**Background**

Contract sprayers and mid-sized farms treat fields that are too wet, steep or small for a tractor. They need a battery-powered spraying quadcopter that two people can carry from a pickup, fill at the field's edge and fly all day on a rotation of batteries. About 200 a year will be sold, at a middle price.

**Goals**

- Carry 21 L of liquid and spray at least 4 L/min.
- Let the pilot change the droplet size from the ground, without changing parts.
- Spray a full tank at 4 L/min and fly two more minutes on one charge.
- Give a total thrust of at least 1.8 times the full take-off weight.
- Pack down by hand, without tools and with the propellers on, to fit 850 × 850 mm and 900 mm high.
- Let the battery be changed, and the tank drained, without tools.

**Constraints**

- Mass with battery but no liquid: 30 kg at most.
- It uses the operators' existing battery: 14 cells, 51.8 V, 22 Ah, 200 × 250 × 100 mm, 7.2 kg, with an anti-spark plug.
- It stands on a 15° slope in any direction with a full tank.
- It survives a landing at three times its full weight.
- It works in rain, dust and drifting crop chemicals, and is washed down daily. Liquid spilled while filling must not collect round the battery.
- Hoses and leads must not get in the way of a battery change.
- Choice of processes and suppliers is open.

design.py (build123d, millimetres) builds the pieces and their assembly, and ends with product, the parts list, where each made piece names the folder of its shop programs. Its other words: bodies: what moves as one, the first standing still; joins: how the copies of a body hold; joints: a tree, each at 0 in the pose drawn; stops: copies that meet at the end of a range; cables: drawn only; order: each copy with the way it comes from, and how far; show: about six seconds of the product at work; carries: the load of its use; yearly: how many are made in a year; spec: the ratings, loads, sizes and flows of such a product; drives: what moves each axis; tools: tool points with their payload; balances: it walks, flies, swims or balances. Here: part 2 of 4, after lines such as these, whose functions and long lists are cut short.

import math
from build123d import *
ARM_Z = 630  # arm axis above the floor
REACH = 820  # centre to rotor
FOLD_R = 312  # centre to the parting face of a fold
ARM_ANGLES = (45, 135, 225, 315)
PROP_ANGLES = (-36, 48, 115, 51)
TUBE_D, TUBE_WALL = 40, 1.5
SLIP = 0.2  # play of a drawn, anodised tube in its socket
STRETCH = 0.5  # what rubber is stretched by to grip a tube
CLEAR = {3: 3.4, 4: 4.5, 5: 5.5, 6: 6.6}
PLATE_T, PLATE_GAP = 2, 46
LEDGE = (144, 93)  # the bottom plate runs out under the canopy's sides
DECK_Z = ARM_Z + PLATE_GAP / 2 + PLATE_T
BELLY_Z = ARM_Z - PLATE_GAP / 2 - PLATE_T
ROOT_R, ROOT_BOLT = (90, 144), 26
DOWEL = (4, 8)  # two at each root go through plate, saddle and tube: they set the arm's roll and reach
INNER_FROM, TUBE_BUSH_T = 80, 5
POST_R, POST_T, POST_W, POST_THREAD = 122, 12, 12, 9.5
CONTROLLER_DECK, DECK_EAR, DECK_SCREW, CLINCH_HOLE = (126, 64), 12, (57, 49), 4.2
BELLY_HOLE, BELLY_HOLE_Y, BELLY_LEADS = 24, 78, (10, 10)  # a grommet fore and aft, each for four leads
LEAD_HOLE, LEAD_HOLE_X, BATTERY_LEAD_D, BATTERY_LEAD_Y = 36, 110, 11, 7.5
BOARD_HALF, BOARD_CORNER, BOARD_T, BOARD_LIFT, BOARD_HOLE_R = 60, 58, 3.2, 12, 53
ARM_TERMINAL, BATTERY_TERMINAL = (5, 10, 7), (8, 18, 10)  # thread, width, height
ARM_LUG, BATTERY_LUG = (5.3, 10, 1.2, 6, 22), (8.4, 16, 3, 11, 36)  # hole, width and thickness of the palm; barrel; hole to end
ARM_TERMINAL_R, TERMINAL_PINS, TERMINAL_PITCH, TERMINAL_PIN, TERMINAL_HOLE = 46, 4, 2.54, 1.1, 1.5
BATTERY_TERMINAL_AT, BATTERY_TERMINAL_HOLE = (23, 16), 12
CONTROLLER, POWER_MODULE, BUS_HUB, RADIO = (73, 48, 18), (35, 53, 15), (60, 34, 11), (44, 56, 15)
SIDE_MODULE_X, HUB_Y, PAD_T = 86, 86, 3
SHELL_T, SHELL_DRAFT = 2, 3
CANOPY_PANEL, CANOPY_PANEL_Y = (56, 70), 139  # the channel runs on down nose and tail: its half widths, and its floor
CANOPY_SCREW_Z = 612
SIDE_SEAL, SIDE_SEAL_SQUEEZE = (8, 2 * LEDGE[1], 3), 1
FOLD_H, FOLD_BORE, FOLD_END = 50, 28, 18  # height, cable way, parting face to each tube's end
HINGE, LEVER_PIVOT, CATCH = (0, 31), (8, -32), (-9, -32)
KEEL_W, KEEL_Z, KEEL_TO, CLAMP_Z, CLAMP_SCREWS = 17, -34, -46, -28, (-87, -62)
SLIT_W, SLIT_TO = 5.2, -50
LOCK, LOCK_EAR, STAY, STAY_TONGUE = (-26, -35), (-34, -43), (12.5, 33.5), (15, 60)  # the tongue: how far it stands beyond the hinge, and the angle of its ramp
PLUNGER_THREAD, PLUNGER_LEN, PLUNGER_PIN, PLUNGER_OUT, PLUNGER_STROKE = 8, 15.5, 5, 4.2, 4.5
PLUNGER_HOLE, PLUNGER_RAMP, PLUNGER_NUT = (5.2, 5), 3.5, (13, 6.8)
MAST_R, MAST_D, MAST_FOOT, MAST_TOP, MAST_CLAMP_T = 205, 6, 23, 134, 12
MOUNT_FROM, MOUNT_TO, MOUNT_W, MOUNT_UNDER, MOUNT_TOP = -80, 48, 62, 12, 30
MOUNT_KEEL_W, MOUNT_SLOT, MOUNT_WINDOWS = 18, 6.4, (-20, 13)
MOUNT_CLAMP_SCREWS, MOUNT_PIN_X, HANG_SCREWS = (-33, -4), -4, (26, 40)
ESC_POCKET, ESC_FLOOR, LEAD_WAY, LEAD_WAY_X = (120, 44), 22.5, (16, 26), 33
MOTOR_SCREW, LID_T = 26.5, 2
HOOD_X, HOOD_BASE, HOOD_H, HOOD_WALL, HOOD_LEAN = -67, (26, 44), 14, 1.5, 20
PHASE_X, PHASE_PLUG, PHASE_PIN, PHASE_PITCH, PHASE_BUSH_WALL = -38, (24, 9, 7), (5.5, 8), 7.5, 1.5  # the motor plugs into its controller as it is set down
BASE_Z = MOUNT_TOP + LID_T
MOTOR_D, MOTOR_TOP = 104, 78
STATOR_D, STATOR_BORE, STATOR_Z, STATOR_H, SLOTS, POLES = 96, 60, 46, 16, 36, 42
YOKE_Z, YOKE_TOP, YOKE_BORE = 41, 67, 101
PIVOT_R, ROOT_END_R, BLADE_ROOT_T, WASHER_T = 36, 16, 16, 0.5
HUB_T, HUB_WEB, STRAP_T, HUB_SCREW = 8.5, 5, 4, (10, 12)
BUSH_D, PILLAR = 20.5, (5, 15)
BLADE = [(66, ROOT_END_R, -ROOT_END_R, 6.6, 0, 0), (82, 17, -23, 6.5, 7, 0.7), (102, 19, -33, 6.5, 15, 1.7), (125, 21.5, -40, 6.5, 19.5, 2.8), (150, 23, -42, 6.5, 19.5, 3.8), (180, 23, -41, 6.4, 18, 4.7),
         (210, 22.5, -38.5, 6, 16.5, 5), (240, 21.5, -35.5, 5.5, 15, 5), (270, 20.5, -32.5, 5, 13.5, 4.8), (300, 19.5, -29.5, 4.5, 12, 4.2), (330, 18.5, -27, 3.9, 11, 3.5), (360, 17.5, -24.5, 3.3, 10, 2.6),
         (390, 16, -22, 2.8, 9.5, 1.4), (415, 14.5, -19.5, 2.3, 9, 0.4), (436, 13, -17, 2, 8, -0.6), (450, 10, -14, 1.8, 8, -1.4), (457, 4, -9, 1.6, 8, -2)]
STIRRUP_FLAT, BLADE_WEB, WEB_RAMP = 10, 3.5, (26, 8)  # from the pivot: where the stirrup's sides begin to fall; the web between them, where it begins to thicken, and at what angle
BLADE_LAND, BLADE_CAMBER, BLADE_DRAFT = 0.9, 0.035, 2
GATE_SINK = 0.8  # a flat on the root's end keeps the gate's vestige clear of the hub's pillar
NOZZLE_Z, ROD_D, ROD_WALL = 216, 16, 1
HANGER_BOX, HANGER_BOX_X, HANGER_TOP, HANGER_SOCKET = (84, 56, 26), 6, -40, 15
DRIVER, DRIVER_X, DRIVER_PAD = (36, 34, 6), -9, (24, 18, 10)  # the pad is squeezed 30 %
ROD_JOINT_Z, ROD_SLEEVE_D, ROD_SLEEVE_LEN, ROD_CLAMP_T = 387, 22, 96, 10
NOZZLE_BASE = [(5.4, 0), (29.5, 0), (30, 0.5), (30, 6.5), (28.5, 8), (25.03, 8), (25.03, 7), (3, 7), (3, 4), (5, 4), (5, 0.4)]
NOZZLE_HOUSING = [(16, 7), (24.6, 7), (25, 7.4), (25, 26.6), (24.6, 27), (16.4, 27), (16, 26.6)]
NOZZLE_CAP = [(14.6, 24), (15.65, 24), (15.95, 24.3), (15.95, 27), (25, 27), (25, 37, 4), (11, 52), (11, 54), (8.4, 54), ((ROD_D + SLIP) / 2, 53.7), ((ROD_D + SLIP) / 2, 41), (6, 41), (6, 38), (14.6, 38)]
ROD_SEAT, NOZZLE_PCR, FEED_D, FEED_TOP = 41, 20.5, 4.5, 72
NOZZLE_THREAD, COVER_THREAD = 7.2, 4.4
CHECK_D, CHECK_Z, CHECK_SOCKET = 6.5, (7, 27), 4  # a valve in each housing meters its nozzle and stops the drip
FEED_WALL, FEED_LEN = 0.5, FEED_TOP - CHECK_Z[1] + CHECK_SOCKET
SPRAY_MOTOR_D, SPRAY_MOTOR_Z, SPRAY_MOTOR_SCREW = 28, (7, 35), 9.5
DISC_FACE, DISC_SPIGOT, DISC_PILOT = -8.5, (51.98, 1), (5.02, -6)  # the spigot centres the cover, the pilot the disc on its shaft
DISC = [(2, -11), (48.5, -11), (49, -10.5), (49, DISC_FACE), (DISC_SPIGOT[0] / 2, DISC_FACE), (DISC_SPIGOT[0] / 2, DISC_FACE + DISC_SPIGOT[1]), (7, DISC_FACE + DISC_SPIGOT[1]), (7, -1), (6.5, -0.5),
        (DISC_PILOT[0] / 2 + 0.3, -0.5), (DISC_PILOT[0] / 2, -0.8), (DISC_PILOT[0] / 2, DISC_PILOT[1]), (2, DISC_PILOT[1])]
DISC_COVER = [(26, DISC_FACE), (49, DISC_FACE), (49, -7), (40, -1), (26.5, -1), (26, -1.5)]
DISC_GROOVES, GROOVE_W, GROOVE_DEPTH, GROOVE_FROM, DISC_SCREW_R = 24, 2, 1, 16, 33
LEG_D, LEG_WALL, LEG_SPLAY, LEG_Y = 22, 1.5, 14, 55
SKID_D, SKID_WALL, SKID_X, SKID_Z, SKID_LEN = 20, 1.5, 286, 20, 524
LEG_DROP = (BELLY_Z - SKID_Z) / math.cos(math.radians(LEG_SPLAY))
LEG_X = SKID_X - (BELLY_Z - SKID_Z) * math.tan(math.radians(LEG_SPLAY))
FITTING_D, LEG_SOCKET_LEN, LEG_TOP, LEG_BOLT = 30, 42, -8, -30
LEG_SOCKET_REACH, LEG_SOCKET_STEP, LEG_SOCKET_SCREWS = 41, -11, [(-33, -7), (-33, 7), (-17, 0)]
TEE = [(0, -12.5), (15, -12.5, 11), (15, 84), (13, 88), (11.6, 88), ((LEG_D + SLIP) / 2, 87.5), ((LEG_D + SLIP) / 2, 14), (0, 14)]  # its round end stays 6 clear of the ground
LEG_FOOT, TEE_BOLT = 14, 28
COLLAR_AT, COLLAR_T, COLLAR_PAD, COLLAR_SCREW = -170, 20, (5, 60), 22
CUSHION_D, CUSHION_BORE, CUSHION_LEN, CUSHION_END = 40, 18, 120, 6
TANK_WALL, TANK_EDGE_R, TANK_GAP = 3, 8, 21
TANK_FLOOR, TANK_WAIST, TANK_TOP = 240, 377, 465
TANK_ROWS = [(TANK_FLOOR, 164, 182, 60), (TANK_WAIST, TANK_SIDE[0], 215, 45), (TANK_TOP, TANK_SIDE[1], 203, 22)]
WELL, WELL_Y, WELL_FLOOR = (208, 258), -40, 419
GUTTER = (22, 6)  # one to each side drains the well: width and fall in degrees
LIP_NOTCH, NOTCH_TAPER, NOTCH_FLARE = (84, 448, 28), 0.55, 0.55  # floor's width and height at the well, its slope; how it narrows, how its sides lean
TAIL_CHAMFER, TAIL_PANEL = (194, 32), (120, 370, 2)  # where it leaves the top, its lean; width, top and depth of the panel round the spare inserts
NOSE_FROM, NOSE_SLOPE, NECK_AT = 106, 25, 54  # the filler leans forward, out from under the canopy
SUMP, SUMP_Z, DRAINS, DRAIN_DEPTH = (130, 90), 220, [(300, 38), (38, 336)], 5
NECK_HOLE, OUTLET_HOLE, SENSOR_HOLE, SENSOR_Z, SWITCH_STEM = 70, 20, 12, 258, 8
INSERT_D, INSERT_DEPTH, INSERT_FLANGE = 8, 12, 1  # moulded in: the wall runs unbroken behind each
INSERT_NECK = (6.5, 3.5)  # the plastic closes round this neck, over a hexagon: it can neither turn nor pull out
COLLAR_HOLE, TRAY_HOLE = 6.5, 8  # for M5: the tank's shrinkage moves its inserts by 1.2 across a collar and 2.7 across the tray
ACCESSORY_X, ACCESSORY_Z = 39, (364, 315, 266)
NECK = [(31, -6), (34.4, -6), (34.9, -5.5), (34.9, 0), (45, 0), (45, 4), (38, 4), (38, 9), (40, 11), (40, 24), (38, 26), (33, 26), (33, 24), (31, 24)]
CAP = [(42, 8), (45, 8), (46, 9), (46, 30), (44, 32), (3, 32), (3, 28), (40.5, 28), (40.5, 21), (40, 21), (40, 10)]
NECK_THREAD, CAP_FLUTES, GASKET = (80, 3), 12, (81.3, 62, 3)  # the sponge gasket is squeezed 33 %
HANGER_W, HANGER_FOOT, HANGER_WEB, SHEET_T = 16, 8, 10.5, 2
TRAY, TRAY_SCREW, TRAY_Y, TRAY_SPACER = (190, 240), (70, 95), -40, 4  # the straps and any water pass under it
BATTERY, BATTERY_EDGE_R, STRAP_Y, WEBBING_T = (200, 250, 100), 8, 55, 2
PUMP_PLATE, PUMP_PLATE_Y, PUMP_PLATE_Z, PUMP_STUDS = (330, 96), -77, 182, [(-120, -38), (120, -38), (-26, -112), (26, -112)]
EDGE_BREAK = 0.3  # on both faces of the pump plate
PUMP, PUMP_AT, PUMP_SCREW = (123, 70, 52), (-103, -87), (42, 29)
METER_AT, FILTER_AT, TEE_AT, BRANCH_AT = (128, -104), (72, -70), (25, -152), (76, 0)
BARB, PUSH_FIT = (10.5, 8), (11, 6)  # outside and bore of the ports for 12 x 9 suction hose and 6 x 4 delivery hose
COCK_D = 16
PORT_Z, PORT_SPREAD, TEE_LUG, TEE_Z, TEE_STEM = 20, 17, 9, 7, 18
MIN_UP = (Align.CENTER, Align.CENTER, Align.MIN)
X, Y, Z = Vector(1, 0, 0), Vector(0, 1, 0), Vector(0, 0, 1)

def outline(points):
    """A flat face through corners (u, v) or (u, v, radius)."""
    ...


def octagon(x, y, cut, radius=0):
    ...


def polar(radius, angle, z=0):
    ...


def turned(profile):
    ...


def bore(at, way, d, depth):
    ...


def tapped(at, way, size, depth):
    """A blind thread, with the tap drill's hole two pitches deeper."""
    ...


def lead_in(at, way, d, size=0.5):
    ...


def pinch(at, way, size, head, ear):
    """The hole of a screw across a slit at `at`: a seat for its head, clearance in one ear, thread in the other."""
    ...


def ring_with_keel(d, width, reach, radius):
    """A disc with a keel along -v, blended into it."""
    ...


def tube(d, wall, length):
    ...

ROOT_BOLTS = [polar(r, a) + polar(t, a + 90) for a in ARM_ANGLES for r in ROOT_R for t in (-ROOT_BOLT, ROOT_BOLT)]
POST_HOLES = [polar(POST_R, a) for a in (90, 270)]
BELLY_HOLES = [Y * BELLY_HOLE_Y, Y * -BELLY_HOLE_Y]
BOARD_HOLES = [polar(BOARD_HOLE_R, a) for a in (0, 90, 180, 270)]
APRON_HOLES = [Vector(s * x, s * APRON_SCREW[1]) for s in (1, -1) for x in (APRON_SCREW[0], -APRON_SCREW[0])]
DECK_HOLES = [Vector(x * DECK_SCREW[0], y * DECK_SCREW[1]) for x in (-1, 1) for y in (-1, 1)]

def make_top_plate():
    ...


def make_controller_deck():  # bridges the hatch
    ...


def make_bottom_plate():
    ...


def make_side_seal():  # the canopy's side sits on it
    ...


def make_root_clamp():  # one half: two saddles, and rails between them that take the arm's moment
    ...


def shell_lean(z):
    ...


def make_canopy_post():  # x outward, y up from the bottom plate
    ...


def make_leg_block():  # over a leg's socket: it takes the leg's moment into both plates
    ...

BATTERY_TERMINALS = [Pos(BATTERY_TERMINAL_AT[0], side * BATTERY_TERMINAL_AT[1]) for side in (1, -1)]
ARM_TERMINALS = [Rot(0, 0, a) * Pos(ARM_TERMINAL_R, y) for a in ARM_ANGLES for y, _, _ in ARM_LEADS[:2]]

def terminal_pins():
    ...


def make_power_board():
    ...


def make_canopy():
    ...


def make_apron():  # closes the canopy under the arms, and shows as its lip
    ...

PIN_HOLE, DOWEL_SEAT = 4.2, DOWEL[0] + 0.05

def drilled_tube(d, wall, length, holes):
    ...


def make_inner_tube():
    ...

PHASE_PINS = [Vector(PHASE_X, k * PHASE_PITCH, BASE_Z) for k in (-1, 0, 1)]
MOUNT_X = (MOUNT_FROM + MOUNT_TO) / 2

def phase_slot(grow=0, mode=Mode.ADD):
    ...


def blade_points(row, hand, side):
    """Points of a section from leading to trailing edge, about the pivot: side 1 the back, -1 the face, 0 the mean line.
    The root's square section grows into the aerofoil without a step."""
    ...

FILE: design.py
def blade(hand):
    """hand 1 turns anticlockwise seen from above, -1 clockwise. The root is a tall stirrup round the bush, whose sides run out into the neck without a step.
    The blade's slight rise relieves the neck of bending."""
    neck, half, low = BLADE[0][0] - PIVOT_R, BLADE_ROOT_T / 2, BLADE[0][3] / 2

    def flanks(z):
        edge = ROOT_END_R - z * math.tan(math.radians(BLADE_DRAFT))
        return [(edge, -z), (ROOT_END_R, 0), (edge, z)]

    sections = [Wire.make_polygon([(neck, hand * y, z) for y, z in [flanks(low)[2], *[(-y, -z) for y, z in flanks(low)], *flanks(low)[:2]]])]
    for row in BLADE[1:]:
        back, mean, face = [blade_points(row, hand, side) for side in (1, 0, -1)]
        steps = list(range(len(back)))
        sections.append(Wire([Edge.make_spline(back, parameters=steps), Edge.make_line(back[-1], mean[-1]), Edge.make_line(mean[-1], face[-1]),
                              Edge.make_spline(face[::-1], parameters=steps), Edge.make_line(face[0], mean[0]), Edge.make_line(mean[0], back[0])]))
    with BuildPart() as pocket:
        with BuildSketch(Plane.XY.offset(BLADE_WEB / 2)):
            with Locations((neck / 2 + 5, 0)):
                SlotCenterToCenter(neck + 10, BUSH_D + 0.2)
        extrude(amount=half, taper=-1)
        split(bisect_by=Plane((WEB_RAMP[0], 0, BLADE_WEB / 2)).rotated((0, -WEB_RAMP[1], 0)))
    with BuildPart() as piece:
        revolve(Plane.YZ * outline([(0, -half), *flanks(half), (0, half)]), Axis.Z, 180)
        extrude(Plane.YZ * outline([*flanks(half), *[(-y, -z) for y, z in flanks(half)]]), amount=neck, dir=X)
        for side in (1, -1):
            extrude(Plane.XZ * outline([(STIRRUP_FLAT, side * half), (neck, side * low), (neck, side * half)]), amount=ROOT_END_R, both=True, mode=Mode.SUBTRACT)
        extrude(Plane.XZ * outline([(-ROOT_END_R - 1, -half), *[(GATE_SINK - x, z) for x, z in flanks(half)], (-ROOT_END_R - 1, half)]), amount=ROOT_END_R, both=True, mode=Mode.SUBTRACT)
        add(Solid.make_loft(sections))
        add([pocket.part, pocket.part.mirror(Plane.XY)], mode=Mode.SUBTRACT)
        bore((0, 0, -BLADE_ROOT_T), Z, BUSH_D + 0.2, 2 * BLADE_ROOT_T)
    return piece.part


def make_blade_ccw():
    return blade(1)


def make_blade_cw():
    return blade(-1)


# ---- Atomizers
HANGER_BOTTOM = HANGER_TOP - HANGER_BOX[2]
UPPER_ROD_LEN = ARM_Z + HANGER_BOTTOM + HANGER_SOCKET - ROD_JOINT_Z - 2
LOWER_ROD_LEN = ROD_JOINT_Z - 2 - NOZZLE_Z - ROD_SEAT
ROD_PIN_Z = HANGER_BOTTOM + 7
UPPER_ROD_HOLES = [(Vector(0, -ROD_D / 2, ARM_Z + ROD_PIN_Z - ROD_JOINT_Z - 2), Y)]
NOZZLE_SCREWS = [polar(NOZZLE_PCR, a) for a in (0, 120, 240)]
FEED_AT = polar(NOZZLE_PCR, 180)
SPRAY_MOTOR_SCREWS = [polar(SPRAY_MOTOR_SCREW, a) for a in (90, 270)]
DISC_SCREWS = [polar(DISC_SCREW_R, a + 180 / DISC_GROOVES) for a in (0, 120, 240)]


def make_rod_mount():
    with BuildPart() as mount:
        with BuildSketch(Plane.XY.offset(HANGER_BOTTOM)):
            with Locations((HANGER_BOX_X, 0)):
                RectangleRounded(*HANGER_BOX[:2], 20)
        extrude(amount=HANGER_BOX[2])
        chamfer(mount.faces().sort_by(Axis.Z)[0].edges(), 3)
        with BuildSketch(Plane.XY.offset(HANGER_TOP)):  # the pad that seats on the motor mount's keel
            with Locations((sum(HANG_SCREWS) / 2, 0)):
                RectangleRounded(26, MOUNT_KEEL_W, 4)
        extrude(amount=KEEL_Z - HANGER_TOP)
        with BuildSketch(Plane.XY.offset(HANGER_TOP)):  # the driver's pocket and its lead's way
            with Locations((DRIVER_X, 0)):
                RectangleRounded(*DRIVER[:2], 4.2)
                Rectangle(40, 9, align=(Align.MAX, Align.CENTER))
        extrude(amount=-DRIVER[2] - 1, mode=Mode.SUBTRACT)
        with BuildSketch(Plane.XY.offset(HANGER_TOP)):  # slots for cable ties
            with Locations((26, 17), (26, -17)):
                SlotOverall(18, 8.4)
        extrude(amount=-HANGER_BOX[2], mode=Mode.SUBTRACT)
        bore((0, 0, HANGER_BOTTOM), Z, ROD_D + SLIP, HANGER_SOCKET)
        lead_in((0, 0, HANGER_BOTTOM), Z, ROD_D + SLIP)
        bore((0, 0, HANGER_BOTTOM), Z, 8, HANGER_BOX[2])
        bore((0, -HANGER_BOX[1] / 2, ROD_PIN_Z), Y, 8, 10)
        bore((0, -HANGER_BOX[1] / 2, ROD_PIN_Z), Y, 4, HANGER_BOX[1] / 2 - 4)
        for x in HANG_SCREWS:
            bore((x, 0, KEEL_Z), -Z, CLEAR[4], 12)
            bore((x, 0, KEEL_Z - 10), -Z, 8, HANGER_BOX[2])
    return mount.part


def make_driver_pad():  # holds the driver down in its pocket
    with BuildPart() as pad:
        with BuildSketch():
            RectangleRounded(*DRIVER_PAD[:2], 3)
        extrude(amount=DRIVER_PAD[2])
    return pad.part


def make_upper_rod():
    return drilled_tube(ROD_D, ROD_WALL, UPPER_ROD_LEN, UPPER_ROD_HOLES)


def make_lower_rod():
    return drilled_tube(ROD_D, ROD_WALL, LOWER_ROD_LEN, [])


def make_rod_sleeve():
    with BuildPart() as sleeve:
        tube(ROD_SLEEVE_D, (ROD_SLEEVE_D - ROD_D + STRETCH) / 2, ROD_SLEEVE_LEN)
    return sleeve.part


def make_rod_clamp():
    section = ring_with_keel(ROD_SLEEVE_D + 5, 13, 22, 3.2)
    with BuildPart() as clamp:
        with BuildSketch():
            add(section)
            Circle(ROD_SLEEVE_D / 2 - 0.2, mode=Mode.SUBTRACT)  # it squeezes the rubber
            Rectangle(SLIT_W, 30, align=(Align.CENTER, Align.MAX), mode=Mode.SUBTRACT)
        extrude(amount=ROD_CLAMP_T / 2, both=True)
        pinch((0, -17.5, 0), X, 3, 6, 6)
    return clamp.part


def make_nozzle_cap():
    with BuildPart() as cap:
        turned(NOZZLE_CAP)
        for at in NOZZLE_SCREWS:
            tapped(at + Z * NOZZLE_CAP[4][1], Z, 3, NOZZLE_THREAD)
        bore(FEED_AT, Z, FEED_D + 0.1, FEED_TOP)
    return cap.part


def make_nozzle_housing():
    with BuildPart() as housing:
        turned(NOZZLE_HOUSING)
        for at in NOZZLE_SCREWS:
            bore(at, Z, CLEAR[3], FEED_TOP)
        bore(FEED_AT, Z, CHECK_D + 0.1, FEED_TOP)
    return housing.part


def make_nozzle_base():
    with BuildPart() as base:
        turned(NOZZLE_BASE)
        for at in NOZZLE_SCREWS + SPRAY_MOTOR_SCREWS:
            bore(at, Z, 6, 3.2)
            bore(at, Z, CLEAR[3], 10)
        bore(FEED_AT, Z, FEED_D + 0.1, 10)
    return base.part


def make_feed_tube():
    with BuildPart() as feed:
        tube(FEED_D, FEED_WALL, FEED_LEN)
    return feed.part


def make_spray_disc():
    with BuildPart() as disc:
        turned(DISC)
        with BuildSketch(Plane.XY.offset(DISC_FACE - GROOVE_DEPTH)):
            with PolarLocations(GROOVE_FROM + 20, DISC_GROOVES):
                SlotCenterToCenter(40, GROOVE_W)
        extrude(amount=GROOVE_DEPTH + DISC_SPIGOT[1], mode=Mode.SUBTRACT)
        for at in DISC_SCREWS:
            bore(at, -Z, CLEAR[3], 12)
    return disc.part


def make_disc_cover():
    with BuildPart() as cover:
        turned(DISC_COVER)
        for at in DISC_SCREWS:
            tapped(at + Z * DISC_COVER[0][1], Z, 3, COVER_THREAD)
    return cover.part


# ---- Undercarriage
LEG_LEN = LEG_DROP + LEG_TOP - LEG_FOOT
LEG_HOLES = [(Vector(0, s * LEG_D / 2, z), Y * -s) for z in (TEE_BOLT - LEG_FOOT, LEG_LEN + LEG_BOLT - LEG_TOP) for s in (1, -1)]
SKID_HOLES = [(Vector(SKID_D / 2, 0, SKID_LEN / 2 + y), -X) for y in (-LEG_Y, LEG_Y)]
PLUMB = Vector(math.sin(math.radians(LEG_SPLAY)), 0, math.cos(math.radians(LEG_SPLAY)))  # straight up, seen from a leg
SPOT = FITTING_D / 2 - 0.8  # seats of the screws on a fitting's round side


def cross_bolt_hole(z):
    for way in (Y, -Y):
        bore(Z * z, way, PIN_HOLE, FITTING_D)
        bore(Z * z + way * SPOT, way, 9, 3)


def make_leg_socket():
    r, plate = FITTING_D / 2, Plane((0, 0, 0), x_dir=Y.cross(PLUMB), z_dir=PLUMB)
    with BuildPart() as socket:
        with BuildSketch(Plane.XY.offset(LEG_SOCKET_STEP)):
            Circle(r)
            add(outline([(0, -r), (0, r), (-LEG_SOCKET_REACH, r, 4), (-LEG_SOCKET_REACH, -r, 4)]))
        extrude(amount=30)
        with Locations((0, 0, -LEG_SOCKET_LEN)):
            Cylinder(r, LEG_SOCKET_LEN + LEG_SOCKET_STEP, align=MIN_UP)
        split(bisect_by=plate, keep=Keep.BOTTOM)
        bore((0, 0, LEG_TOP), -Z, LEG_D + SLIP, LEG_SOCKET_LEN)
        lead_in((0, 0, -LEG_SOCKET_LEN), Z, LEG_D + SLIP)
        cross_bolt_hole(LEG_BOLT)
        for at in LEG_SOCKET_SCREWS:
            tapped(plate.from_local_coords(at), -PLUMB, 4, 11.2)
    return socket.part


def make_leg():
    return drilled_tube(LEG_D, LEG_WALL, LEG_LEN, LEG_HOLES)


def make_skid():
    return drilled_tube(SKID_D, SKID_WALL, SKID_LEN, SKID_HOLES)


def make_skid_tee():  # about the skid's axis
    with BuildPart() as tee:
        turned(TEE)
        bore(Y * -FITTING_D, Y, SKID_D + SLIP, 2 * FITTING_D)
        cross_bolt_hole(TEE_BOLT)
        bore((0, 0, 0), X, 4, FITTING_D)
        bore(X * SPOT, X, 9, 3)
    return tee.part


def make_leg_collar():
    face, (thick, wide) = INSERT_FLANGE - TANK_GAP, COLLAR_PAD
    r, ring = LEG_D / 2 + 3, ring_with_keel(LEG_D + 6, KEEL_W, 24, 3.2)
    with BuildPart() as collar:
        with BuildSketch():
            add(Rot(0, 0, 90) * ring)
            add(outline([(face, -wide / 2, 1), (face + thick, -wide / 2, 1), (face + thick, -r, 3.2), (0, -r), (0, r), (face + thick, r, 3.2), (face + thick, wide / 2, 1), (face, wide / 2, 1)]))
            Circle((LEG_D + SLIP) / 2, mode=Mode.SUBTRACT)
            Rectangle(30, SLIT_W, align=(Align.MIN, Align.CENTER), mode=Mode.SUBTRACT)
        extrude(amount=COLLAR_T / 2, both=True)
        pinch((18.5, 0, 0), Y, 4, 8, 7.5)
        for y in (-COLLAR_SCREW, COLLAR_SCREW):
            bore((face, y, 0), X, COLLAR_HOLE, thick)
    return collar.part


def make_skid_cushion():  # its closed end is at z = 0
    r, inside = CUSHION_D / 2, CUSHION_BORE / 2
    with BuildPart() as cushion:
        turned([(0, 0), (r, 0, 3), (r, CUSHION_LEN, 6), (inside, CUSHION_LEN), (inside, CUSHION_END), (0, CUSHION_END)])
    return cushion.part


# ---- Tank
def leg_place(side, y):
    return Rot(0, 0, 90 - 90 * side) * Pos(LEG_X, y, BELLY_Z) * Rot(0, -LEG_SPLAY, 0)


def tail_face(z, sunk=TAIL_PANEL[2]):
    """A point on the middle of the panel in the tank's lower rear face, and the way out of it."""
    (z0, _, y0, _), (z1, _, y1, _) = TANK_ROWS[:2]
    out = Vector(0, z0 - z1, y0 - y1).normalized()
    return Vector(0, -y0 - (y1 - y0) * (z - z0) / (z1 - z0), z) - out * sunk, out


LEGS = [leg_place(side, y) for side in (1, -1) for y in (LEG_Y, -LEG_Y)]
HANGER_BOLTS = [p for p in ROOT_BOLTS if abs(p.X) > 100]
NOTCH_PLANE = Plane((0, WELL_Y - WELL[1] / 2, LIP_NOTCH[1]), x_dir=X, z_dir=(0, -math.sin(math.radians(LIP_NOTCH[2])), math.cos(math.radians(LIP_NOTCH[2]))))
NOSE_PLANE = Plane((0, NOSE_FROM, TANK_TOP)).rotated((-NOSE_SLOPE, 0, 0))
TAIL_PLANE = Plane((0, -TAIL_CHAMFER[0], TANK_TOP)).rotated((90 - TAIL_CHAMFER[1], 0, 0))
FILLER = Location(NOSE_PLANE) * Pos(0, NECK_AT, 0)
# Each insert: where it meets the tank's skin, and the way out
SIDE_INSERTS = [((leg * Pos(-TANK_GAP, y, COLLAR_AT)).position, Plane(leg).x_dir) for leg in LEGS for y in (-COLLAR_SCREW, COLLAR_SCREW)]
TOP_INSERTS = [(p + Z * TANK_TOP, Z) for p in HANGER_BOLTS]
WELL_INSERTS = [(Vector(x * TRAY_SCREW[0], TRAY_Y + y * TRAY_SCREW[1], WELL_FLOOR), Z) for x in (-1, 1) for y in (-1, 1)]
FLOOR_INSERTS = [(Vector(x, y, TANK_FLOOR), -Z) for x, y in PUMP_STUDS]
SPARE_INSERTS = [(tail_face(z)[0] + X * x, tail_face(z)[1]) for z in ACCESSORY_Z for x in (-ACCESSORY_X, ACCESSORY_X)] + [(NOTCH_PLANE.from_local_coords((0, -24)), NOTCH_PLANE.z_dir)]
INSERTS = SIDE_INSERTS + TOP_INSERTS + WELL_INSERTS + FLOOR_INSERTS + SPARE_INSERTS
TANK_HOLES = {SENSOR_HOLE: tail_face(SENSOR_Z), OUTLET_HOLE: (Z * SUMP_Z, -Z), NECK_HOLE: (FILLER.position, NOSE_PLANE.z_dir)}


def level_edges(part, z):
    return [e for e in part.edges() if abs(e.bounding_box().min.Z - z) < 0.01 and abs(e.bounding_box().max.Z - z) < 0.01]


def drain_channel(length, width, inset):  # it stiffens the floor and leads to the sump
    with BuildPart() as channel:
        with BuildSketch(Plane.XY.offset(TANK_FLOOR + inset + 1)):
            RectangleRounded(length - inset, width - inset, 15 - inset / 2)
        extrude(amount=-DRAIN_DEPTH - 1, taper=30)
        fillet(channel.faces().sort_by(Axis.Z)[0].edges(), 6 - inset)
    return channel.part


def tank_body(inset):
    """The solid inside the tank's outer (inset 0) or inner face."""
    floor, top, well, sump = TANK_FLOOR + inset, TANK_TOP - inset, WELL_FLOOR - inset, SUMP_Z + inset
    (z0, x0, y0, c0), waist, (z2, x2, y2, c2) = TANK_ROWS
    rows = [(floor, x0 + inset * 0.09, y0 + inset * 0.24, c0), waist, (top, x2 + inset * 0.27, y2 + inset * 0.14, c2)]
    channels = [drain_channel(*size, inset) for size in DRAINS]
    with BuildPart() as body:
        loft([Pos(0, 0, z) * octagon(x - inset * 1.02, y - inset * 1.02, cut - inset * 0.6, 16 - inset) for z, x, y, cut in rows], ruled=True)
        fillet(level_edges(body, TANK_WAIST), 30 - inset)
        for facet in (NOSE_PLANE, TAIL_PLANE):
            split(bisect_by=facet.offset(-inset), keep=Keep.BOTTOM)
        upper = [f for f in body.faces().filter_by(GeomType.PLANE) if f.normal_at().Z > 0.45]
        fillet([e for f in upper for e in f.edges()], 6.5 - inset)
        with BuildSketch(Plane.XY.offset(floor)):
            RectangleRounded(SUMP[0] - inset * 0.83, SUMP[1] - inset * 0.83, 30 - inset * 0.4)
        with BuildSketch(Plane.XY.offset(sump)):
            RectangleRounded(SUMP[0] - 40 - inset * 0.83, SUMP[1] - 40 - inset * 0.83, 10 - inset * 0.4)
        loft(ruled=True)
        fillet(level_edges(body, sump), TANK_EDGE_R - inset)
        for z, grow in ((well, 0), (TANK_TOP + 1, 2)):
            with BuildSketch(Plane.XY.offset(z)):
                with Locations((0, WELL_Y)):
                    RectangleRounded(WELL[0] + 2 * (inset + grow), WELL[1] + 2 * (inset + grow), 8 + inset + grow)
        loft(ruled=True, mode=Mode.SUBTRACT)
        fillet(level_edges(body, well), 4 + inset)
        for along in (-15, 55):  # the notch in the rear lip
            half, rise = LIP_NOTCH[0] / 2 - along * NOTCH_TAPER + inset * 0.75, 52
            with BuildSketch(Plane(NOTCH_PLANE.origin, x_dir=X, z_dir=-NOTCH_PLANE.y_dir).offset(along)):
                add(outline([(-half, -inset, 8 + inset), (half, -inset, 8 + inset), (half + rise * NOTCH_FLARE, rise - inset), (-half - rise * NOTCH_FLARE, rise - inset)]))
        loft(ruled=True, mode=Mode.SUBTRACT)
        for side in (1, -1):
            half, fall = GUTTER[0] / 2 + inset, polar(1, -GUTTER[1])
            with BuildSketch(Plane((side * (WELL[0] / 2 - 8), 0, well), x_dir=Y * side, z_dir=(side * fall.X, 0, fall.Y))):
                add(outline([(-half, 0, 4 + inset), (half, 0, 4 + inset), (half + 3, 60), (-half - 3, 60)]))
            extrude(amount=90, mode=Mode.SUBTRACT)
        fillet([e for e in level_edges(body, floor) if e.center().length > 0 and max(abs(e.center().X), abs(e.center().Y)) > 100], TANK_EDGE_R - inset)
        fillet([e for e in level_edges(body, top) if abs(e.center().X) < WELL[0] / 2 + 8 and abs(e.center().Y - WELL_Y) < WELL[1] / 2 + 8 and e.length > 5], 4 - inset)
        at, out = tail_face(TAIL_PANEL[1] + inset / 2, TAIL_PANEL[2] + inset)
        with BuildSketch(Plane(at, x_dir=X, z_dir=out)):
            RectangleRounded(TAIL_PANEL[0] + inset, 150, 8, align=(Align.CENTER, Align.MAX))
        extrude(amount=TAIL_PANEL[2] + 1, taper=-45, mode=Mode.SUBTRACT)
        for channel in channels:
            add(channel)
    return body.part


def insert_shank():
    with BuildPart() as shank:
        hexagon(INSERT_D, -INSERT_DEPTH, INSERT_DEPTH - INSERT_NECK[1])
        spout((0, 0, 0), -Z, *INSERT_NECK)
    return shank.part


def insert_boss():
    """What the melt builds over an insert."""
    with BuildPart() as boss:
        hexagon(INSERT_D + 2 * TANK_WALL, -TANK_WALL / 2, -INSERT_DEPTH - TANK_WALL / 2)
        fillet(boss.edges() - boss.edges().group_by(Axis.Z)[-1], TANK_WALL)
    return boss.part


def at_inserts(shape):
    return [Plane(at, z_dir=out) * shape for at, out in INSERTS]


def make_tank():
    outer, inner, bosses, seats = tank_body(0), tank_body(TANK_WALL), at_inserts(insert_boss()), at_inserts(insert_shank())
    with BuildPart() as tank:
        add(outer)
        add(inner, mode=Mode.SUBTRACT)
        add(bosses)
        add(seats, mode=Mode.SUBTRACT)
        for d, (at, out) in TANK_HOLES.items():
            bore(at + out, -out, d, TANK_WALL + 3)
    return tank.part


def make_filler_neck():
    with BuildPart() as neck:
        turned(NECK)
    return neck.part


def make_filler_cap():
    with BuildPart() as cap:
        turned(CAP)
        with PolarLocations(CAP[2][0] + 4.5, CAP_FLUTES):
            Cylinder(6.5, 40, align=MIN_UP, mode=Mode.SUBTRACT)
    return cap.part


def make_cap_gasket():
    with BuildPart() as gasket:
        tube(GASKET[0], (GASKET[0] - GASKET[1]) / 2, GASKET[2])
    return gasket.part


HANGER_H = BELLY_Z - TANK_TOP - INSERT_FLANGE


def make_tank_hanger():  # about the lower screw; the web lies toward -y
    t, web, foot = SHEET_T, -HANGER_WEB, HANGER_FOOT
    with BuildPart() as hanger:
        with BuildSketch(Plane.YZ):
            add(outline([(foot, 0), (foot, t), (web + t, t, t), (web + t, HANGER_H - t, t), (foot, HANGER_H - t), (foot, HANGER_H), (web, HANGER_H, 2 * t), (web, 0, 2 * t)]))
        extrude(amount=HANGER_W / 2, both=True)
        bore((0, 0, 0), Z, CLEAR[5], t)
        bore((0, 0, HANGER_H), -Z, CLEAR[4], t)
    return hanger.part


def make_battery_tray():
    with BuildPart() as tray:
        with BuildSketch():
            RectangleRounded(*TRAY, 10)
            with GridLocations(2 * TRAY_SCREW[0], 2 * TRAY_SCREW[1], 2, 2):
                Circle(TRAY_HOLE / 2, mode=Mode.SUBTRACT)
            with GridLocations(0, 2 * STRAP_Y, 1, 2):
                RectangleRounded(110, 64, 10, mode=Mode.SUBTRACT)
        extrude(amount=SHEET_T)
    return tray.part


def make_battery_pad():
    with BuildPart() as pad:
        with BuildSketch():
            RectangleRounded(110, 24, 3)
        extrude(amount=PAD_T + 1)
    return pad.part


def make_controller_pad():
    with BuildPart() as pad:
        with BuildSketch():
            RectangleRounded(CONTROLLER[0] - 6, CONTROLLER[1] - 6, 3)
        extrude(amount=PAD_T)
    return pad.part


PUMP_SCREWS = [Vector(PUMP_AT[0] + x * PUMP_SCREW[0], PUMP_AT[1] + y * PUMP_SCREW[1]) for x in (-1, 1) for y in (-1, 1)]
FITTING_SCREWS = [Vector(at[0] + x, at[1]) for at in (METER_AT, FILTER_AT) for x in (-9, 9)]
TEE_SCREW = Vector(TEE_AT[0], TEE_AT[1] + TEE_LUG)


def pump_plate_blank():
    with BuildSketch() as blank:
        with Locations((0, PUMP_PLATE_Y)):
            RectangleRounded(*PUMP_PLATE, 6)
        with Locations(TEE_SCREW + Y * 15):  # a tongue for the hose tee
            SlotCenterToCenter(30, 12, rotation=90)
        with Locations(*PUMP_STUDS):
            Circle(CLEAR[5] / 2, mode=Mode.SUBTRACT)
        with Locations(*PUMP_SCREWS):
            Circle(CLEAR[4] / 2, mode=Mode.SUBTRACT)
        with Locations(*FITTING_SCREWS, TEE_SCREW):
            Circle(CLEAR[3] / 2, mode=Mode.SUBTRACT)
        with Locations((PUMP_AT[0], PUMP_AT[1])):
            SlotOverall(70, 30, mode=Mode.SUBTRACT)
    return blank.sketch


def make_pump_plate():
    blank = pump_plate_blank()
    with BuildPart() as plate:
        extrude(blank, amount=SHEET_T)
        rims = [wire for face in plate.faces().filter_by(Plane.XY) for wire in face.wires().sort_by(SortBy.LENGTH)[-2:]]  # outline and window
        chamfer([edge for wire in rims for edge in wire.edges()], EDGE_BREAK)
    return plate.part


# ---- Standard parts
KEY = {3: 2.5, 4: 3, 5: 4, 6: 5}
BUTTON = {3: (5.7, 1.65, 2), 4: (7.6, 2.2, 2.5), 5: (9.5, 2.75, 3), 8: (14, 4.4, 5)}  # ISO 7380: head, height, key
BUTTON_FLANGE = {5: (11.8, 1)}  # ISO 7380-2: across and thick
CAP_HEAD = {3: 5.5, 4: 7, 5: 8.5, 6: 10}  # ISO 4762
NUT = {3: (5.5, 2.4, 4), 4: (7, 3.2, 5)}  # ISO 10511: flats, hexagon, height

def hexagon(flats, z, height, mode=Mode.ADD):
    with BuildSketch(Plane.XY.offset(z)) as plan:
        RegularPolygon(flats / 2, 6, major_radius=False)
    extrude(plan.sketch, amount=height, mode=mode)


def cap_screw(d, length):
    r, tip = CAP_HEAD[d] / 2, 0.12 * d
    with BuildPart() as screw:
        turned([(0, -length), (d / 2 - tip, -length), (d / 2, tip - length), (d / 2, 0), (r, 0), (r, 0.9 * d), (r - 0.1 * d, d), (0, d)])
        hexagon(KEY[d], d, -0.55 * d, Mode.SUBTRACT)
    return screw.part


def button_screw(d, length):
    (head, height, key), tip = BUTTON[d], 0.12 * d
    with BuildPart() as screw:
        turned([(0, -length), (d / 2 - tip, -length), (d / 2, tip - length), (d / 2, 0), (head / 2, 0), (head / 2, 0.15 * height), (0.4 * head, 0.6 * height), (0.62 * key, height), (0, height)])
        hexagon(key, height, -0.6 * height, Mode.SUBTRACT)
    return screw.part


def flanged_screw(d, length):
    plain, (across, thick) = button_screw(d, length), BUTTON_FLANGE[d]
    with BuildPart() as screw:
        add(plain)
        Cylinder(across / 2, thick, align=MIN_UP)
    return screw.part


def lock_nut(d):
    flats, low, height = NUT[d]
    with BuildPart() as nut:
        hexagon(flats, 0, low)
        turned([(0, low), (0.47 * flats, low), (0.4 * flats, height), (0, height)])
        bore((0, 0, 0), Z, d, height)
    return nut.part


def ring(inside, outside, height, gap=0):
    with BuildPart() as piece:
        tube(outside, (outside - inside) / 2, height)
        if gap:
            Box(outside, gap, 3 * height, align=(Align.MIN, Align.CENTER, Align.CENTER), mode=Mode.SUBTRACT)
    return piece.part


def o_ring(inside, cord):
    with BuildPart() as piece:
        Torus((inside + cord) / 2, cord / 2)
    return piece.part


def grommet(bore_d, hole, wall, lip, barb):
    """A rubber grommet in a wall that lies from z = 0 down; it is drawn unsqueezed."""
    inside, seat_r, out = bore_d / 2, hole / 2 + 0.3, hole / 2 + lip
    with BuildPart() as piece:
        turned([(inside, lip), (out, lip, lip / 2), (out, 0), (seat_r, 0), (seat_r, -wall), (hole / 2 + barb, -wall), (hole / 2 - 0.3, -wall - lip), (inside, -wall - lip)])
    return piece.part


def lead_grommet(hole, lead, spread, count):  # it grips each lead; the slits that let them in are left out
    blank = grommet(0, hole, PLATE_T, 2, 1)
    with BuildPart() as piece:
        add(blank)
        with GridLocations(*spread, *count):
            Hole(lead / 2 - 0.1)
    return piece.part


def dowel(d, length):
    with BuildPart() as pin:
        Cylinder(d / 2, length, align=MIN_UP)
        chamfer(pin.edges().filter_by(GeomType.CIRCLE), 0.1 * d)
    return pin.part


def make_clinch_nut():
    with BuildPart() as nut:
        turned([(1.5, -0.9), (CLINCH_HOLE / 2, -0.9), (CLINCH_HOLE / 2, 0), (3.15, 0), (3.15, 1.5), (1.5, 1.5)])
    return nut.part


def make_arm_terminal():  # the corners of its square pins bite into the holes' copper
    size, side, height = ARM_TERMINAL
    with BuildPart() as block:
        Box(side, side, height, align=MIN_UP)
        with terminal_pins():
            Box(TERMINAL_PIN, TERMINAL_PIN, BOARD_T + 0.3, align=(Align.CENTER, Align.CENTER, Align.MAX))
        bore(Z * height, -Z, size, height - 1)
    return block.part


def make_battery_terminal():
    (size, across, height), shank = BATTERY_TERMINAL, BATTERY_TERMINAL_HOLE / 2 - 0.1
    with BuildPart() as bush:
        turned([(0, -BOARD_T - 0.5), (shank, -BOARD_T - 0.5), (shank, 0), (across / 2, 0), (across / 2, height), (0, height)])
        bore(Z * height, -Z, size, height - 1)
    return bush.part


def ring_lug(hole, width, thick, barrel, length):  # crimped on its lead, which leaves toward +x
    with BuildPart() as lug:
        with BuildSketch():
            Circle(width / 2)
            add(outline([(0, -width / 2), (width / 2, -width / 2), (width, -barrel / 4), (width, barrel / 4), (width / 2, width / 2), (0, width / 2)]))
            Circle(hole / 2, mode=Mode.SUBTRACT)
        extrude(amount=thick)
        spout((0.75 * width, 0, barrel / 2 + 0.1), X, barrel, length - 0.75 * width)
    return lug.part


def make_plunger_body():  # z = 0 is its seat; the spring inside is not drawn
    with BuildPart() as body:
        Cylinder(PLUNGER_THREAD / 2, PLUNGER_LEN, align=MIN_UP)
        hexagon(10, -4, 4)
        bore(Z * PLUNGER_LEN, -Z, PLUNGER_PIN + 0.06, PLUNGER_LEN)
        bore((0, 0, 0), -Z, 3.1, 4)
    return body.part


def make_plunger_pin():  # with its knob
    r, tip = PLUNGER_PIN / 2, PLUNGER_LEN + PLUNGER_OUT
    with BuildPart() as pin:
        turned([(0, -16), (7, -16, 2), (7, -11, 1), (4, -9), (4, -4), (1.5, -4), (1.5, PLUNGER_STROKE), (r, PLUNGER_STROKE), (r, tip - 0.8), (r - 0.8, tip), (0, tip)])
    return pin.part


def plain_nut(d, flats, height):
    with BuildPart() as nut:
        hexagon(flats, 0, height)
        bore((0, 0, 0), Z, d, height)
    return nut.part


def standoff(d, flats, length, stud=0):
    with BuildPart() as piece:
        hexagon(flats, 0, length)
        bore((0, 0, 0), Z, d, 12 if stud else length)
        if stud:
            with Locations((0, 0, length)):
                Cylinder(d / 2, stud, align=MIN_UP)
    return piece.part


def make_tank_insert():  # blind
    shank = insert_shank()
    with BuildPart() as insert:
        add(shank)
        Cylinder(5, INSERT_FLANGE, align=MIN_UP)
        bore(Z * INSERT_FLANGE, -Z, 5, INSERT_DEPTH - 1)
    return insert.part


def make_cable_tie():  # round an arm, its hose and its lead
    with BuildPart() as tie:
        for grow, mode in ((1, Mode.ADD), (0, Mode.SUBTRACT)):
            r, flank = TUBE_D / 2 + grow, -45
            with BuildSketch():
                Circle(r)
                add(outline([(0, 0), tuple(polar(r, flank))[:2], (5 + grow, -27 - grow, 2), (-5 - grow, -27 - grow, 2), tuple(polar(r, 180 - flank))[:2]]))
            extrude(amount=2, both=True, mode=mode)
        with Locations((0, -29.5, 0)):
            Box(5, 4, 6)
    return tie.part


# ---- Bought units
def make_stator_core():
    with BuildPart() as core:
        with BuildSketch(Plane.XY.offset(STATOR_Z)):
            Circle(STATOR_BORE / 2 + 3.5)
            with PolarLocations(39.5, SLOTS):
                Rectangle(14, 3)
            with PolarLocations(STATOR_D / 2 - 1.1, SLOTS):
                Rectangle(2, 6)
            Circle(STATOR_BORE / 2 + 0.03, mode=Mode.SUBTRACT)
        extrude(amount=STATOR_H)
    return core.part


def make_stator_winding():
    with BuildPart() as winding:
        with Locations((0, 0, STATOR_Z + STATOR_H / 2)), PolarLocations(39.8, SLOTS):
            Box(11.4, 5.6, STATOR_H + 6)
            Box(11.4, 3, STATOR_H, mode=Mode.SUBTRACT)
        turned([(32.5, STATOR_Z - 2.8), (35.5, STATOR_Z - 2.8), (35.5, STATOR_Z - 1), (32.5, STATOR_Z - 1)])
    return winding.part


def make_magnet_ring():
    with BuildPart() as rotor:
        turned([(YOKE_BORE / 2, YOKE_Z), (MOTOR_D / 2, YOKE_Z), (MOTOR_D / 2, YOKE_TOP), (YOKE_BORE / 2, YOKE_TOP)])
        with Locations((0, 0, STATOR_Z + STATOR_H / 2)), PolarLocations(STATOR_D / 2 + 1.7, POLES):
            Box(2.4, 5.8, STATOR_H + 2)
    return rotor.part


def make_speed_controller():
    with BuildPart() as controller:
        with BuildSketch(Plane.XY.offset(ESC_FLOOR)):
            with Locations((MOUNT_X, 0)):
                RectangleRounded(ESC_POCKET[0] - 1, ESC_POCKET[1] - 1, 5.5)
        extrude(amount=3)
        with Locations((MOUNT_X + 20, 0, ESC_FLOOR + 3)), GridLocations(12, 14, 6, 3):  # transistors
            Box(9, 10, 2.3, align=MIN_UP)
        with Locations((HOOD_X, 0, ESC_FLOOR + 3)), GridLocations(0, 10.6, 1, 3):  # capacitors
            Cylinder(5, 16, align=MIN_UP)
        with BuildSketch(Plane.XY.offset(ESC_FLOOR)):  # the motor's socket
            phase_slot()
        extrude(amount=BASE_Z - 0.3 - ESC_FLOOR)
        for at in PHASE_PINS:
            bore(at, -Z, PHASE_PIN[0], PHASE_PIN[1] + 0.5)
    return controller.part


def make_phase_plug():  # on the stator's three tails
    with BuildPart() as plug:
        with BuildSketch(Plane.XY.offset(BASE_Z)):
            phase_slot()
        extrude(amount=PHASE_PLUG[2])
        for at in PHASE_PINS:
            spout(at, -Z, *PHASE_PIN)
        chamfer(plug.edges().group_by(Axis.Z)[0], 0.8)
    return plug.part


def make_phase_bush():  # seals the socket in the lid; the motor's base squeezes it
    with BuildPart() as bush:
        with BuildSketch(Plane.XY.offset(MOUNT_TOP)):
            phase_slot(PHASE_BUSH_WALL)
            phase_slot(0, Mode.SUBTRACT)
        extrude(amount=LID_T + 0.4)
    return bush.part


def make_arm_lamp():
    with BuildPart() as lamp:
        Cylinder(TUBE_D / 2, 5, align=(Align.CENTER, Align.CENTER, Align.MAX))
        for z, size in ((0, 43), (9, 32)):
            with BuildSketch(Plane.XY.offset(z)):
                RectangleRounded(size, size, 9)
        loft(ruled=True)
        with Locations((0, 0, 9)), GridLocations(12, 0, 2, 1):
            Box(7, 20, 4, mode=Mode.SUBTRACT)
    return lamp.part


def module(size, sockets, corner=3, fan=False):
    """A cased module with sockets in its two sides that face along y."""
    with BuildPart() as case:
        with BuildSketch():
            RectangleRounded(*size[:2], corner)
        extrude(amount=size[2])
        chamfer(case.faces().sort_by(Axis.Z)[-1].edges(), 1)
        with Locations((0, 0, size[2] / 2)), GridLocations(size[0] / (sockets + 0.5), size[1], sockets, 2):
            Box(8, 4, 4, mode=Mode.SUBTRACT)
        if fan:
            with BuildSketch(Plane.XY.offset(size[2])):
                Circle(15)
                Circle(6, mode=Mode.SUBTRACT)
                with PolarLocations(10, 7):
                    Rectangle(14, 1.5, rotation=25, mode=Mode.SUBTRACT)
            extrude(amount=-4, mode=Mode.SUBTRACT)
    return case.part


def make_antenna():
    with BuildPart() as puck:
        turned([(MAST_D / 2 + 0.05, -10), (5, -10), (6, -4), (32, -4, 2), (32, 3, 3), (20, 6), (18, 9, 2), (0, 10), (0, 0), (MAST_D / 2 + 0.05, 0)])
    return puck.part


def make_spray_motor():
    low, high = SPRAY_MOTOR_Z
    with BuildPart() as case:
        turned([(2.55, low), (SPRAY_MOTOR_D / 2, low, 0.5), (SPRAY_MOTOR_D / 2, high, 1.5), (0, high), (0, high - 2), (2.55, high - 2), (2.55, high - 5), (7.2, high - 5), (7.2, low + 7), (2.55, low + 7)])
        for at in SPRAY_MOTOR_SCREWS:
            bore(at + Z * low, Z, 3, 5.5)
    return case.part


def make_spray_motor_rotor():
    (low, high), shoulder = SPRAY_MOTOR_Z, DISC_PILOT[1]
    with BuildPart() as rotor:
        turned([(0, -17), (2, -17), (2, shoulder), (2.5, shoulder), (2.5, low + 7.1), (7, low + 7.1), (7, high - 5.1), (2.5, high - 5.1), (2.5, high - 2.5), (0, high - 2.5)])
    return rotor.part


def make_check_valve():  # its spout reaches through the nozzle's base
    (low, high), inside, r = CHECK_Z, FEED_D / 2 - FEED_WALL, FEED_D / 2
    with BuildPart() as valve:
        turned([(inside, -2), (r, -2), (r, low), (CHECK_D / 2, low), (CHECK_D / 2, high), (r, high), (r, high - CHECK_SOCKET), (inside, high - CHECK_SOCKET)])
    return valve.part


def spout(at, way, d, length):
    with Locations(Plane(at, z_dir=way)):
        Cylinder(d / 2, length, align=MIN_UP)


def make_pump():  # motor toward -x, valve head and ports toward +x
    length, width, height = PUMP
    with BuildPart() as pump:
        with BuildSketch():
            RectangleRounded(2 * PUMP_SCREW[0] + 12, width, 5)
        extrude(amount=8)
        spout((-length / 2, 0, height / 2), X, height - 2, 66)
        with BuildSketch(Plane.YZ.offset(4)):
            with Locations((0, height / 2)):
                RectangleRounded(height + 2, height, 9)
        extrude(amount=42)
        for y, port in ((PORT_SPREAD, BARB), (-PORT_SPREAD, PUSH_FIT)):
            spout((46, y, PORT_Z), X, port[0], length / 2 - 46)
            bore((length / 2, y, PORT_Z), -X, port[1], 22)
        bore((40, -PORT_SPREAD - 2, PORT_Z), Y, 6, 2 * PORT_SPREAD + 4)
        bore((-length / 2, 0, height / 2), X, 8.1, length / 2 + 28)
        bore((-45, 0, height / 2), X, 24.4, 40)
        bore((10, 0, height / 2), X, 24, 12)
        for at in PUMP_SCREWS:
            bore(at - Vector(*PUMP_AT), Z, 4, 8)
    return pump.part


def make_pump_rotor():
    z = PUMP[2] / 2
    with BuildPart() as rotor:
        spout((-PUMP[0] / 2, 0, z), X, 8, PUMP[0] / 2 + 27.8)
        spout((-44.9, 0, z), X, 24, 39.8)
        spout((11, 0, z + 1.5), X, 20, 10)  # the eccentric
    return rotor.part


def inline_unit(d, length, port):
    """A filter or meter on a foot, with a port at each end."""
    with BuildPart() as unit:
        Box(28, 16, PORT_Z, align=MIN_UP)
        spout((-length / 2, 0, PORT_Z), X, d, length)
        spout((-length / 2 - 10, 0, PORT_Z), X, port[0], length + 20)
        bore((-length, 0, PORT_Z), X, port[1], 2 * length)
        for x in (-9, 9):
            bore((x, 0, 0), Z, 3, 7.5)
    return unit.part


def hose_tee(stem):
    with BuildPart() as tee:
        spout((-20, 0, TEE_Z), X, 12, 40)
        spout((0, 0, TEE_Z), stem, 11, TEE_STEM)
        with Locations((0, TEE_LUG - 3, 0)):
            Box(10, 16, 8, align=MIN_UP)
        bore((-20, 0, TEE_Z), X, 6, 40)
        bore((0, 0, TEE_Z), stem, 5.9, TEE_STEM)
        bore((0, TEE_LUG, 0), Z, 3, 8)
    return tee.part


OUTLET_DROP = SUMP_Z - PUMP_PLATE_Z - SHEET_T - PORT_Z


def make_tank_outlet():  # a three-way cock: the pump's barb toward +x, the drain's toward -x
    port, foot = -OUTLET_DROP, -OUTLET_DROP - 10
    with BuildPart() as outlet:
        turned([(0, foot), (11, foot), (11, -4), (15, -4), (15, 0), (OUTLET_HOLE / 2, 0), (OUTLET_HOLE / 2, TANK_WALL + 1), (0, TANK_WALL + 1)])
        spout((-26, 0, port), X, BARB[0], 52)
        with Locations((0, -4, foot)):  # the handle's stop
            Box(14, 4, 5, align=(Align.CENTER, Align.MAX, Align.MAX))
        bore((0, 0, port - 7), Z, COCK_D + 0.06, 15)
        bore((0, 0, port), Z, 10, 40)
        bore((0, 0, foot), Z, 7.06, 4)
        bore((-26, 0, port), X, BARB[1], 52)
    return outlet.part


def make_outlet_plug():  # its handle points to the open barb; across, the tank is shut
    port, foot = -OUTLET_DROP, -OUTLET_DROP - 10
    with BuildPart() as plug:
        spout((0, 0, port - 6.97), Z, COCK_D, 14.94)
        spout((0, 0, foot - 5), Z, 7, 9)
        with BuildSketch(Plane.XY.offset(foot - 0.2)):
            with Locations((11, 0)):
                SlotCenterToCenter(22, 7.96)
        extrude(amount=-5)
        bore((0, 0, port - BARB[1] / 2), Z, 9, 15)
        bore((0, 0, port), X, BARB[1], COCK_D)
    return plug.part


def make_level_switch():
    with BuildPart() as switch:
        with BuildSketch():
            RectangleRounded(30, 15, 3)
        extrude(amount=9)
        spout((0, 0, 0), -Z, SWITCH_STEM, 28)
    return switch.part


def make_strainer():  # its rim rests in the neck's recess
    with BuildPart() as basket:
        turned([(0, -24), (26, -24), (30.6, 24), (32.7, 24), (32.7, 25.7), (29.3, 25.7), (25, -23), (0, -23)])
        with PolarLocations(15, 6):
            Cylinder(6, 60, mode=Mode.SUBTRACT)
    return basket.part


BATTERY_PLUG = Vector(BATTERY[0] / 2 + 10, -92, 69)  # the middle of its outer face


def make_battery():
    width, length, height = BATTERY
    with BuildPart() as battery:
        with BuildSketch():
            RectangleRounded(width, length, 18)
        extrude(amount=height)
        fillet(battery.faces().sort_by(Axis.Z)[-1].edges(), BATTERY_EDGE_R)
        for z, band in ((46, 3), (66, 20)):  # the case's seam and its sunk band
            with BuildSketch(Plane.XY.offset(z)):
                Rectangle(2 * width, 2 * length)
                RectangleRounded(width - 6, length - 6, 15, mode=Mode.SUBTRACT)
            extrude(amount=band, mode=Mode.SUBTRACT)
        with Locations((0, 0, height)):  # the carrying grip
            with GridLocations(0, 36, 1, 2):
                Box(90, 20, 30, mode=Mode.SUBTRACT)
        with Locations((0, -length / 2, 66)):  # the grip in the band, by which it is lifted over the tank's lip and drawn out
            Box(90, 50, 20, align=MIN_UP, mode=Mode.SUBTRACT)
            with Locations((0, 17, 0)):
                Box(90, 16, 28, align=MIN_UP, mode=Mode.SUBTRACT)
        with Locations(BATTERY_PLUG):  # anti-spark plug
            Box(16, 30, 36, align=(Align.MAX, Align.CENTER, Align.CENTER))
    return battery.part


def make_battery_strap():  # round the battery and its tray; z = 0 is the tray's underside
    seat = SHEET_T + PAD_T + 1
    with BuildPart() as strap:
        for grow, mode in ((WEBBING_T, Mode.ADD), (0, Mode.SUBTRACT)):
            side = [(TRAY[0] / 2 + grow, -grow), (BATTERY[0] / 2 + grow, seat - grow), (BATTERY[0] / 2 + grow, seat + BATTERY[2] + grow, BATTERY_EDGE_R + grow)]
            with BuildSketch(Plane.XZ):
                add(outline(side + [(-p[0], *p[1:]) for p in side[::-1]]))
            extrude(amount=12.5, both=True, mode=mode)
    return strap.part


# ---- Places
def seat(at, out, across=None):
    """The place of a piece whose own z points along `out`."""
    return Location(Plane(at, x_dir=across, z_dir=out))


def copies(piece, frames, *places):
    return [(frame * place) * piece for frame in frames for place in places or [Location()]]


HERE = [Location()]
ARMS = [Rot(0, 0, a) * Pos(0, 0, ARM_Z) for a in ARM_ANGLES]
FOLDS = [arm * Pos(FOLD_R, 0, 0) for arm in ARMS]
PODS = [arm * Pos(REACH, 0, 0) for arm in ARMS]
ROTORS = [Pos(polar(REACH, a, ARM_Z)) * Rot(0, 0, b) for a, b in zip(ARM_ANGLES, PROP_ANGLES)]
HUBS = [rotor * Pos(0, 0, MOTOR_TOP) for rotor in ROTORS]
PIVOTS = [hub * Rot(0, 0, a) * Pos(PIVOT_R, 0, HUB_T) for hub in HUBS for a in (0, 180)]
NOZZLES = [pod * Pos(0, 0, NOZZLE_Z - ARM_Z) for pod in PODS]
JOINTS = [pod * Pos(0, 0, ROD_JOINT_Z - ARM_Z) for pod in PODS]
ROD_CLAMPS = [joint * Pos(0, 0, s * (ROD_SLEEVE_LEN / 2 - 7)) * Rot(0, 0, -90) for joint in JOINTS for s in (1, -1)]
MAST = ARMS[0] * seat((MAST_R, 0, 0), X, Y)
TEES = [leg * Pos(0, 0, -LEG_DROP) for leg in LEGS]
COLLARS = [leg * Pos(0, 0, COLLAR_AT) for leg in LEGS]
SKIDS = [leg_place(side, 0) * Pos(0, 0, -LEG_DROP) for side in (1, -1)]
TRAY_Z = WELL_FLOOR + INSERT_FLANGE + TRAY_SPACER
BATTERY_AT = Vector(0, TRAY_Y, TRAY_Z + SHEET_T + PAD_T + 1)
FLOOR_Z = BELLY_Z + PLATE_T
BOARD_Z = FLOOR_Z + BOARD_LIFT
BOARD_TOP = [Pos(0, 0, BOARD_Z + BOARD_T)]
SHELF_Z = PUMP_PLATE_Z + SHEET_T
STUD_LEN = TANK_FLOOR - INSERT_FLANGE - SHELF_Z
CANOPY_SCREW_Y = CANOPY_PANEL_Y - shell_lean(CANOPY_SCREW_Z)
PLUNGERS = [Pos(*LOCK, -FOLD_H / 2), Pos(*STAY, -FOLD_H / 2 - PLUNGER_NUT[1])]
PIN_SEATS = [Pos(*at, FOLD_H / 2) for at in (HINGE, LEVER_PIVOT, CATCH)]

if __name__ == "__main__":
    assembly = Compound(children=[
        Pos(0, 0, BELLY_Z) * make_bottom_plate(),  # Bottom plate-1
        Pos(0, 0, DECK_Z - PLATE_T) * make_top_plate(),  # Top plate-1
        *copies(make_clinch_nut(), HERE, *[seat(p + Z * (DECK_Z - PLATE_T), -Z) for p in DECK_HOLES]),  # Deck nut
        *copies(make_root_clamp(), ARMS, *[seat((sum(ROOT_R) / 2, 0, 0), X, Y * s) for s in (-1, 1)]),  # Root clamp
        *copies(dowel(*DOWEL), ARMS, *[seat(X * ROOT_R[0] + out * (TUBE_D / 2 - TUBE_WALL), out) for out in (-Z, Z)]),  # Root dowel
        *copies(cap_screw(4, 60), HERE, *[Pos(p + Z * DECK_Z) for p in ROOT_BOLTS]),  # Root bolt
        *copies(lock_nut(4), HERE, *[seat(p + Z * (BELLY_Z - SHEET_T * (p in HANGER_BOLTS)), -Z) for p in ROOT_BOLTS]),  # Root nut
        *copies(make_canopy_post(), HERE, *[seat(Y * s * POST_R + Z * FLOOR_Z, X * s, Y * s) for s in (1, -1)]),  # Canopy post
        *copies(make_leg_block(), HERE, *[Rot(0, 0, a) * Pos(LEG_X, y, FLOOR_Z) for a in (0, 180) for y in (LEG_Y, -LEG_Y)]),  # Leg block
        *copies(button_screw(4, 10), HERE, *[seat(p + Z * z, out) for z, out in ((BELLY_Z, -Z), (DECK_Z, Z)) for p in POST_HOLES]),  # Post screw
        Pos(LEAD_HOLE_X, 0, FLOOR_Z) * lead_grommet(LEAD_HOLE, BATTERY_LEAD_D, (0, 2 * BATTERY_LEAD_Y), (1, 2)),  # Lead grommet-1
        *copies(lead_grommet(BELLY_HOLE, 4, BELLY_LEADS, (2, 2)), HERE, *[Pos(p + Z * FLOOR_Z) for p in BELLY_HOLES]),  # Belly grommet
        *copies(make_side_seal(), HERE, *[Pos(side * (LEDGE[0] - SIDE_SEAL[0] / 2), 0, FLOOR_Z) for side in (1, -1)]),  # Side seal
        Pos(0, 0, BOARD_Z) * make_power_board(),  # Power board-1
        *copies(make_battery_terminal(), BOARD_TOP, *BATTERY_TERMINALS),  # Battery terminal
        *copies(ring_lug(*BATTERY_LUG), BOARD_TOP, *[at * Pos(0, 0, BATTERY_TERMINAL[2]) for at in BATTERY_TERMINALS]),  # Battery lug
        *copies(button_screw(8, 10), BOARD_TOP, *[at * Pos(0, 0, BATTERY_TERMINAL[2] + BATTERY_LUG[2]) for at in BATTERY_TERMINALS]),  # Battery lug screw
        *copies(make_arm_terminal(), BOARD_TOP, *ARM_TERMINALS),  # Arm terminal
        *copies(ring_lug(*ARM_LUG), BOARD_TOP, *[at * Pos(0, 0, ARM_TERMINAL[2]) for at in ARM_TERMINALS]),  # Arm lug
        *copies(button_screw(5, 6), BOARD_TOP, *[at * Pos(0, 0, ARM_TERMINAL[2] + ARM_LUG[2]) for at in ARM_TERMINALS]),  # Arm lug screw
        *copies(standoff(3, 5.5, BOARD_LIFT), HERE, *[Pos(p + Z * FLOOR_Z) for p in BOARD_HOLES]),  # Board standoff
        *copies(button_screw(3, 8), HERE, *[seat(p + Z * z, out) for z, out in ((BELLY_Z, -Z), (BOARD_Z + BOARD_T, Z)) for p in BOARD_HOLES]),  # Board screw
        Pos(0, 0, DECK_Z) * make_controller_deck(),  # Controller deck-1
        *copies(button_screw(3, 8), HERE, *[Pos(p + Z * (DECK_Z + SHEET_T)) for p in DECK_HOLES]),  # Deck screw
        Pos(0, 0, DECK_Z + SHEET_T) * make_controller_pad(),  # Controller pad-1
        Pos(0, 0, DECK_Z + SHEET_T + PAD_T) * module(CONTROLLER, 5),  # Flight controller-1
        Pos(-SIDE_MODULE_X, 0, DECK_Z) * module(POWER_MODULE, 2),  # Power module-1
        Pos(SIDE_MODULE_X, 0, DECK_Z) * module(RADIO, 3, fan=True),  # Radio-1
        Pos(0, HUB_Y, DECK_Z) * module(BUS_HUB, 4),  # Bus hub-1
        Location() * make_canopy(),  # Canopy-1
        *copies(ring(3, 7, 1), HERE, *[seat(way * CANOPY_SCREW_Y + Z * CANOPY_SCREW_Z, way) for way in (Y, -Y)]),  # Canopy washer
        *copies(button_screw(3, 10), HERE, *[seat(way * (CANOPY_SCREW_Y + 0.9) + Z * CANOPY_SCREW_Z, way) for way in (Y, -Y)]),  # Canopy screw
        *copies(make_apron(), HERE, Location(), Rot(0, 0, 180)),  # Apron
        *copies(button_screw(3, 10), HERE, *[seat(p + Z * (BELLY_Z - SHELL_T), -Z) for p in APRON_HOLES]),  # Apron screw
        *copies(lock_nut(3), HERE, *[Pos(p + Z * FLOOR_Z) for p in APRON_HOLES]),  # Apron nut
        *copies(make_inner_tube(), ARMS, seat((INNER_FROM, 0, 0), X, Z)),  # Inner tube
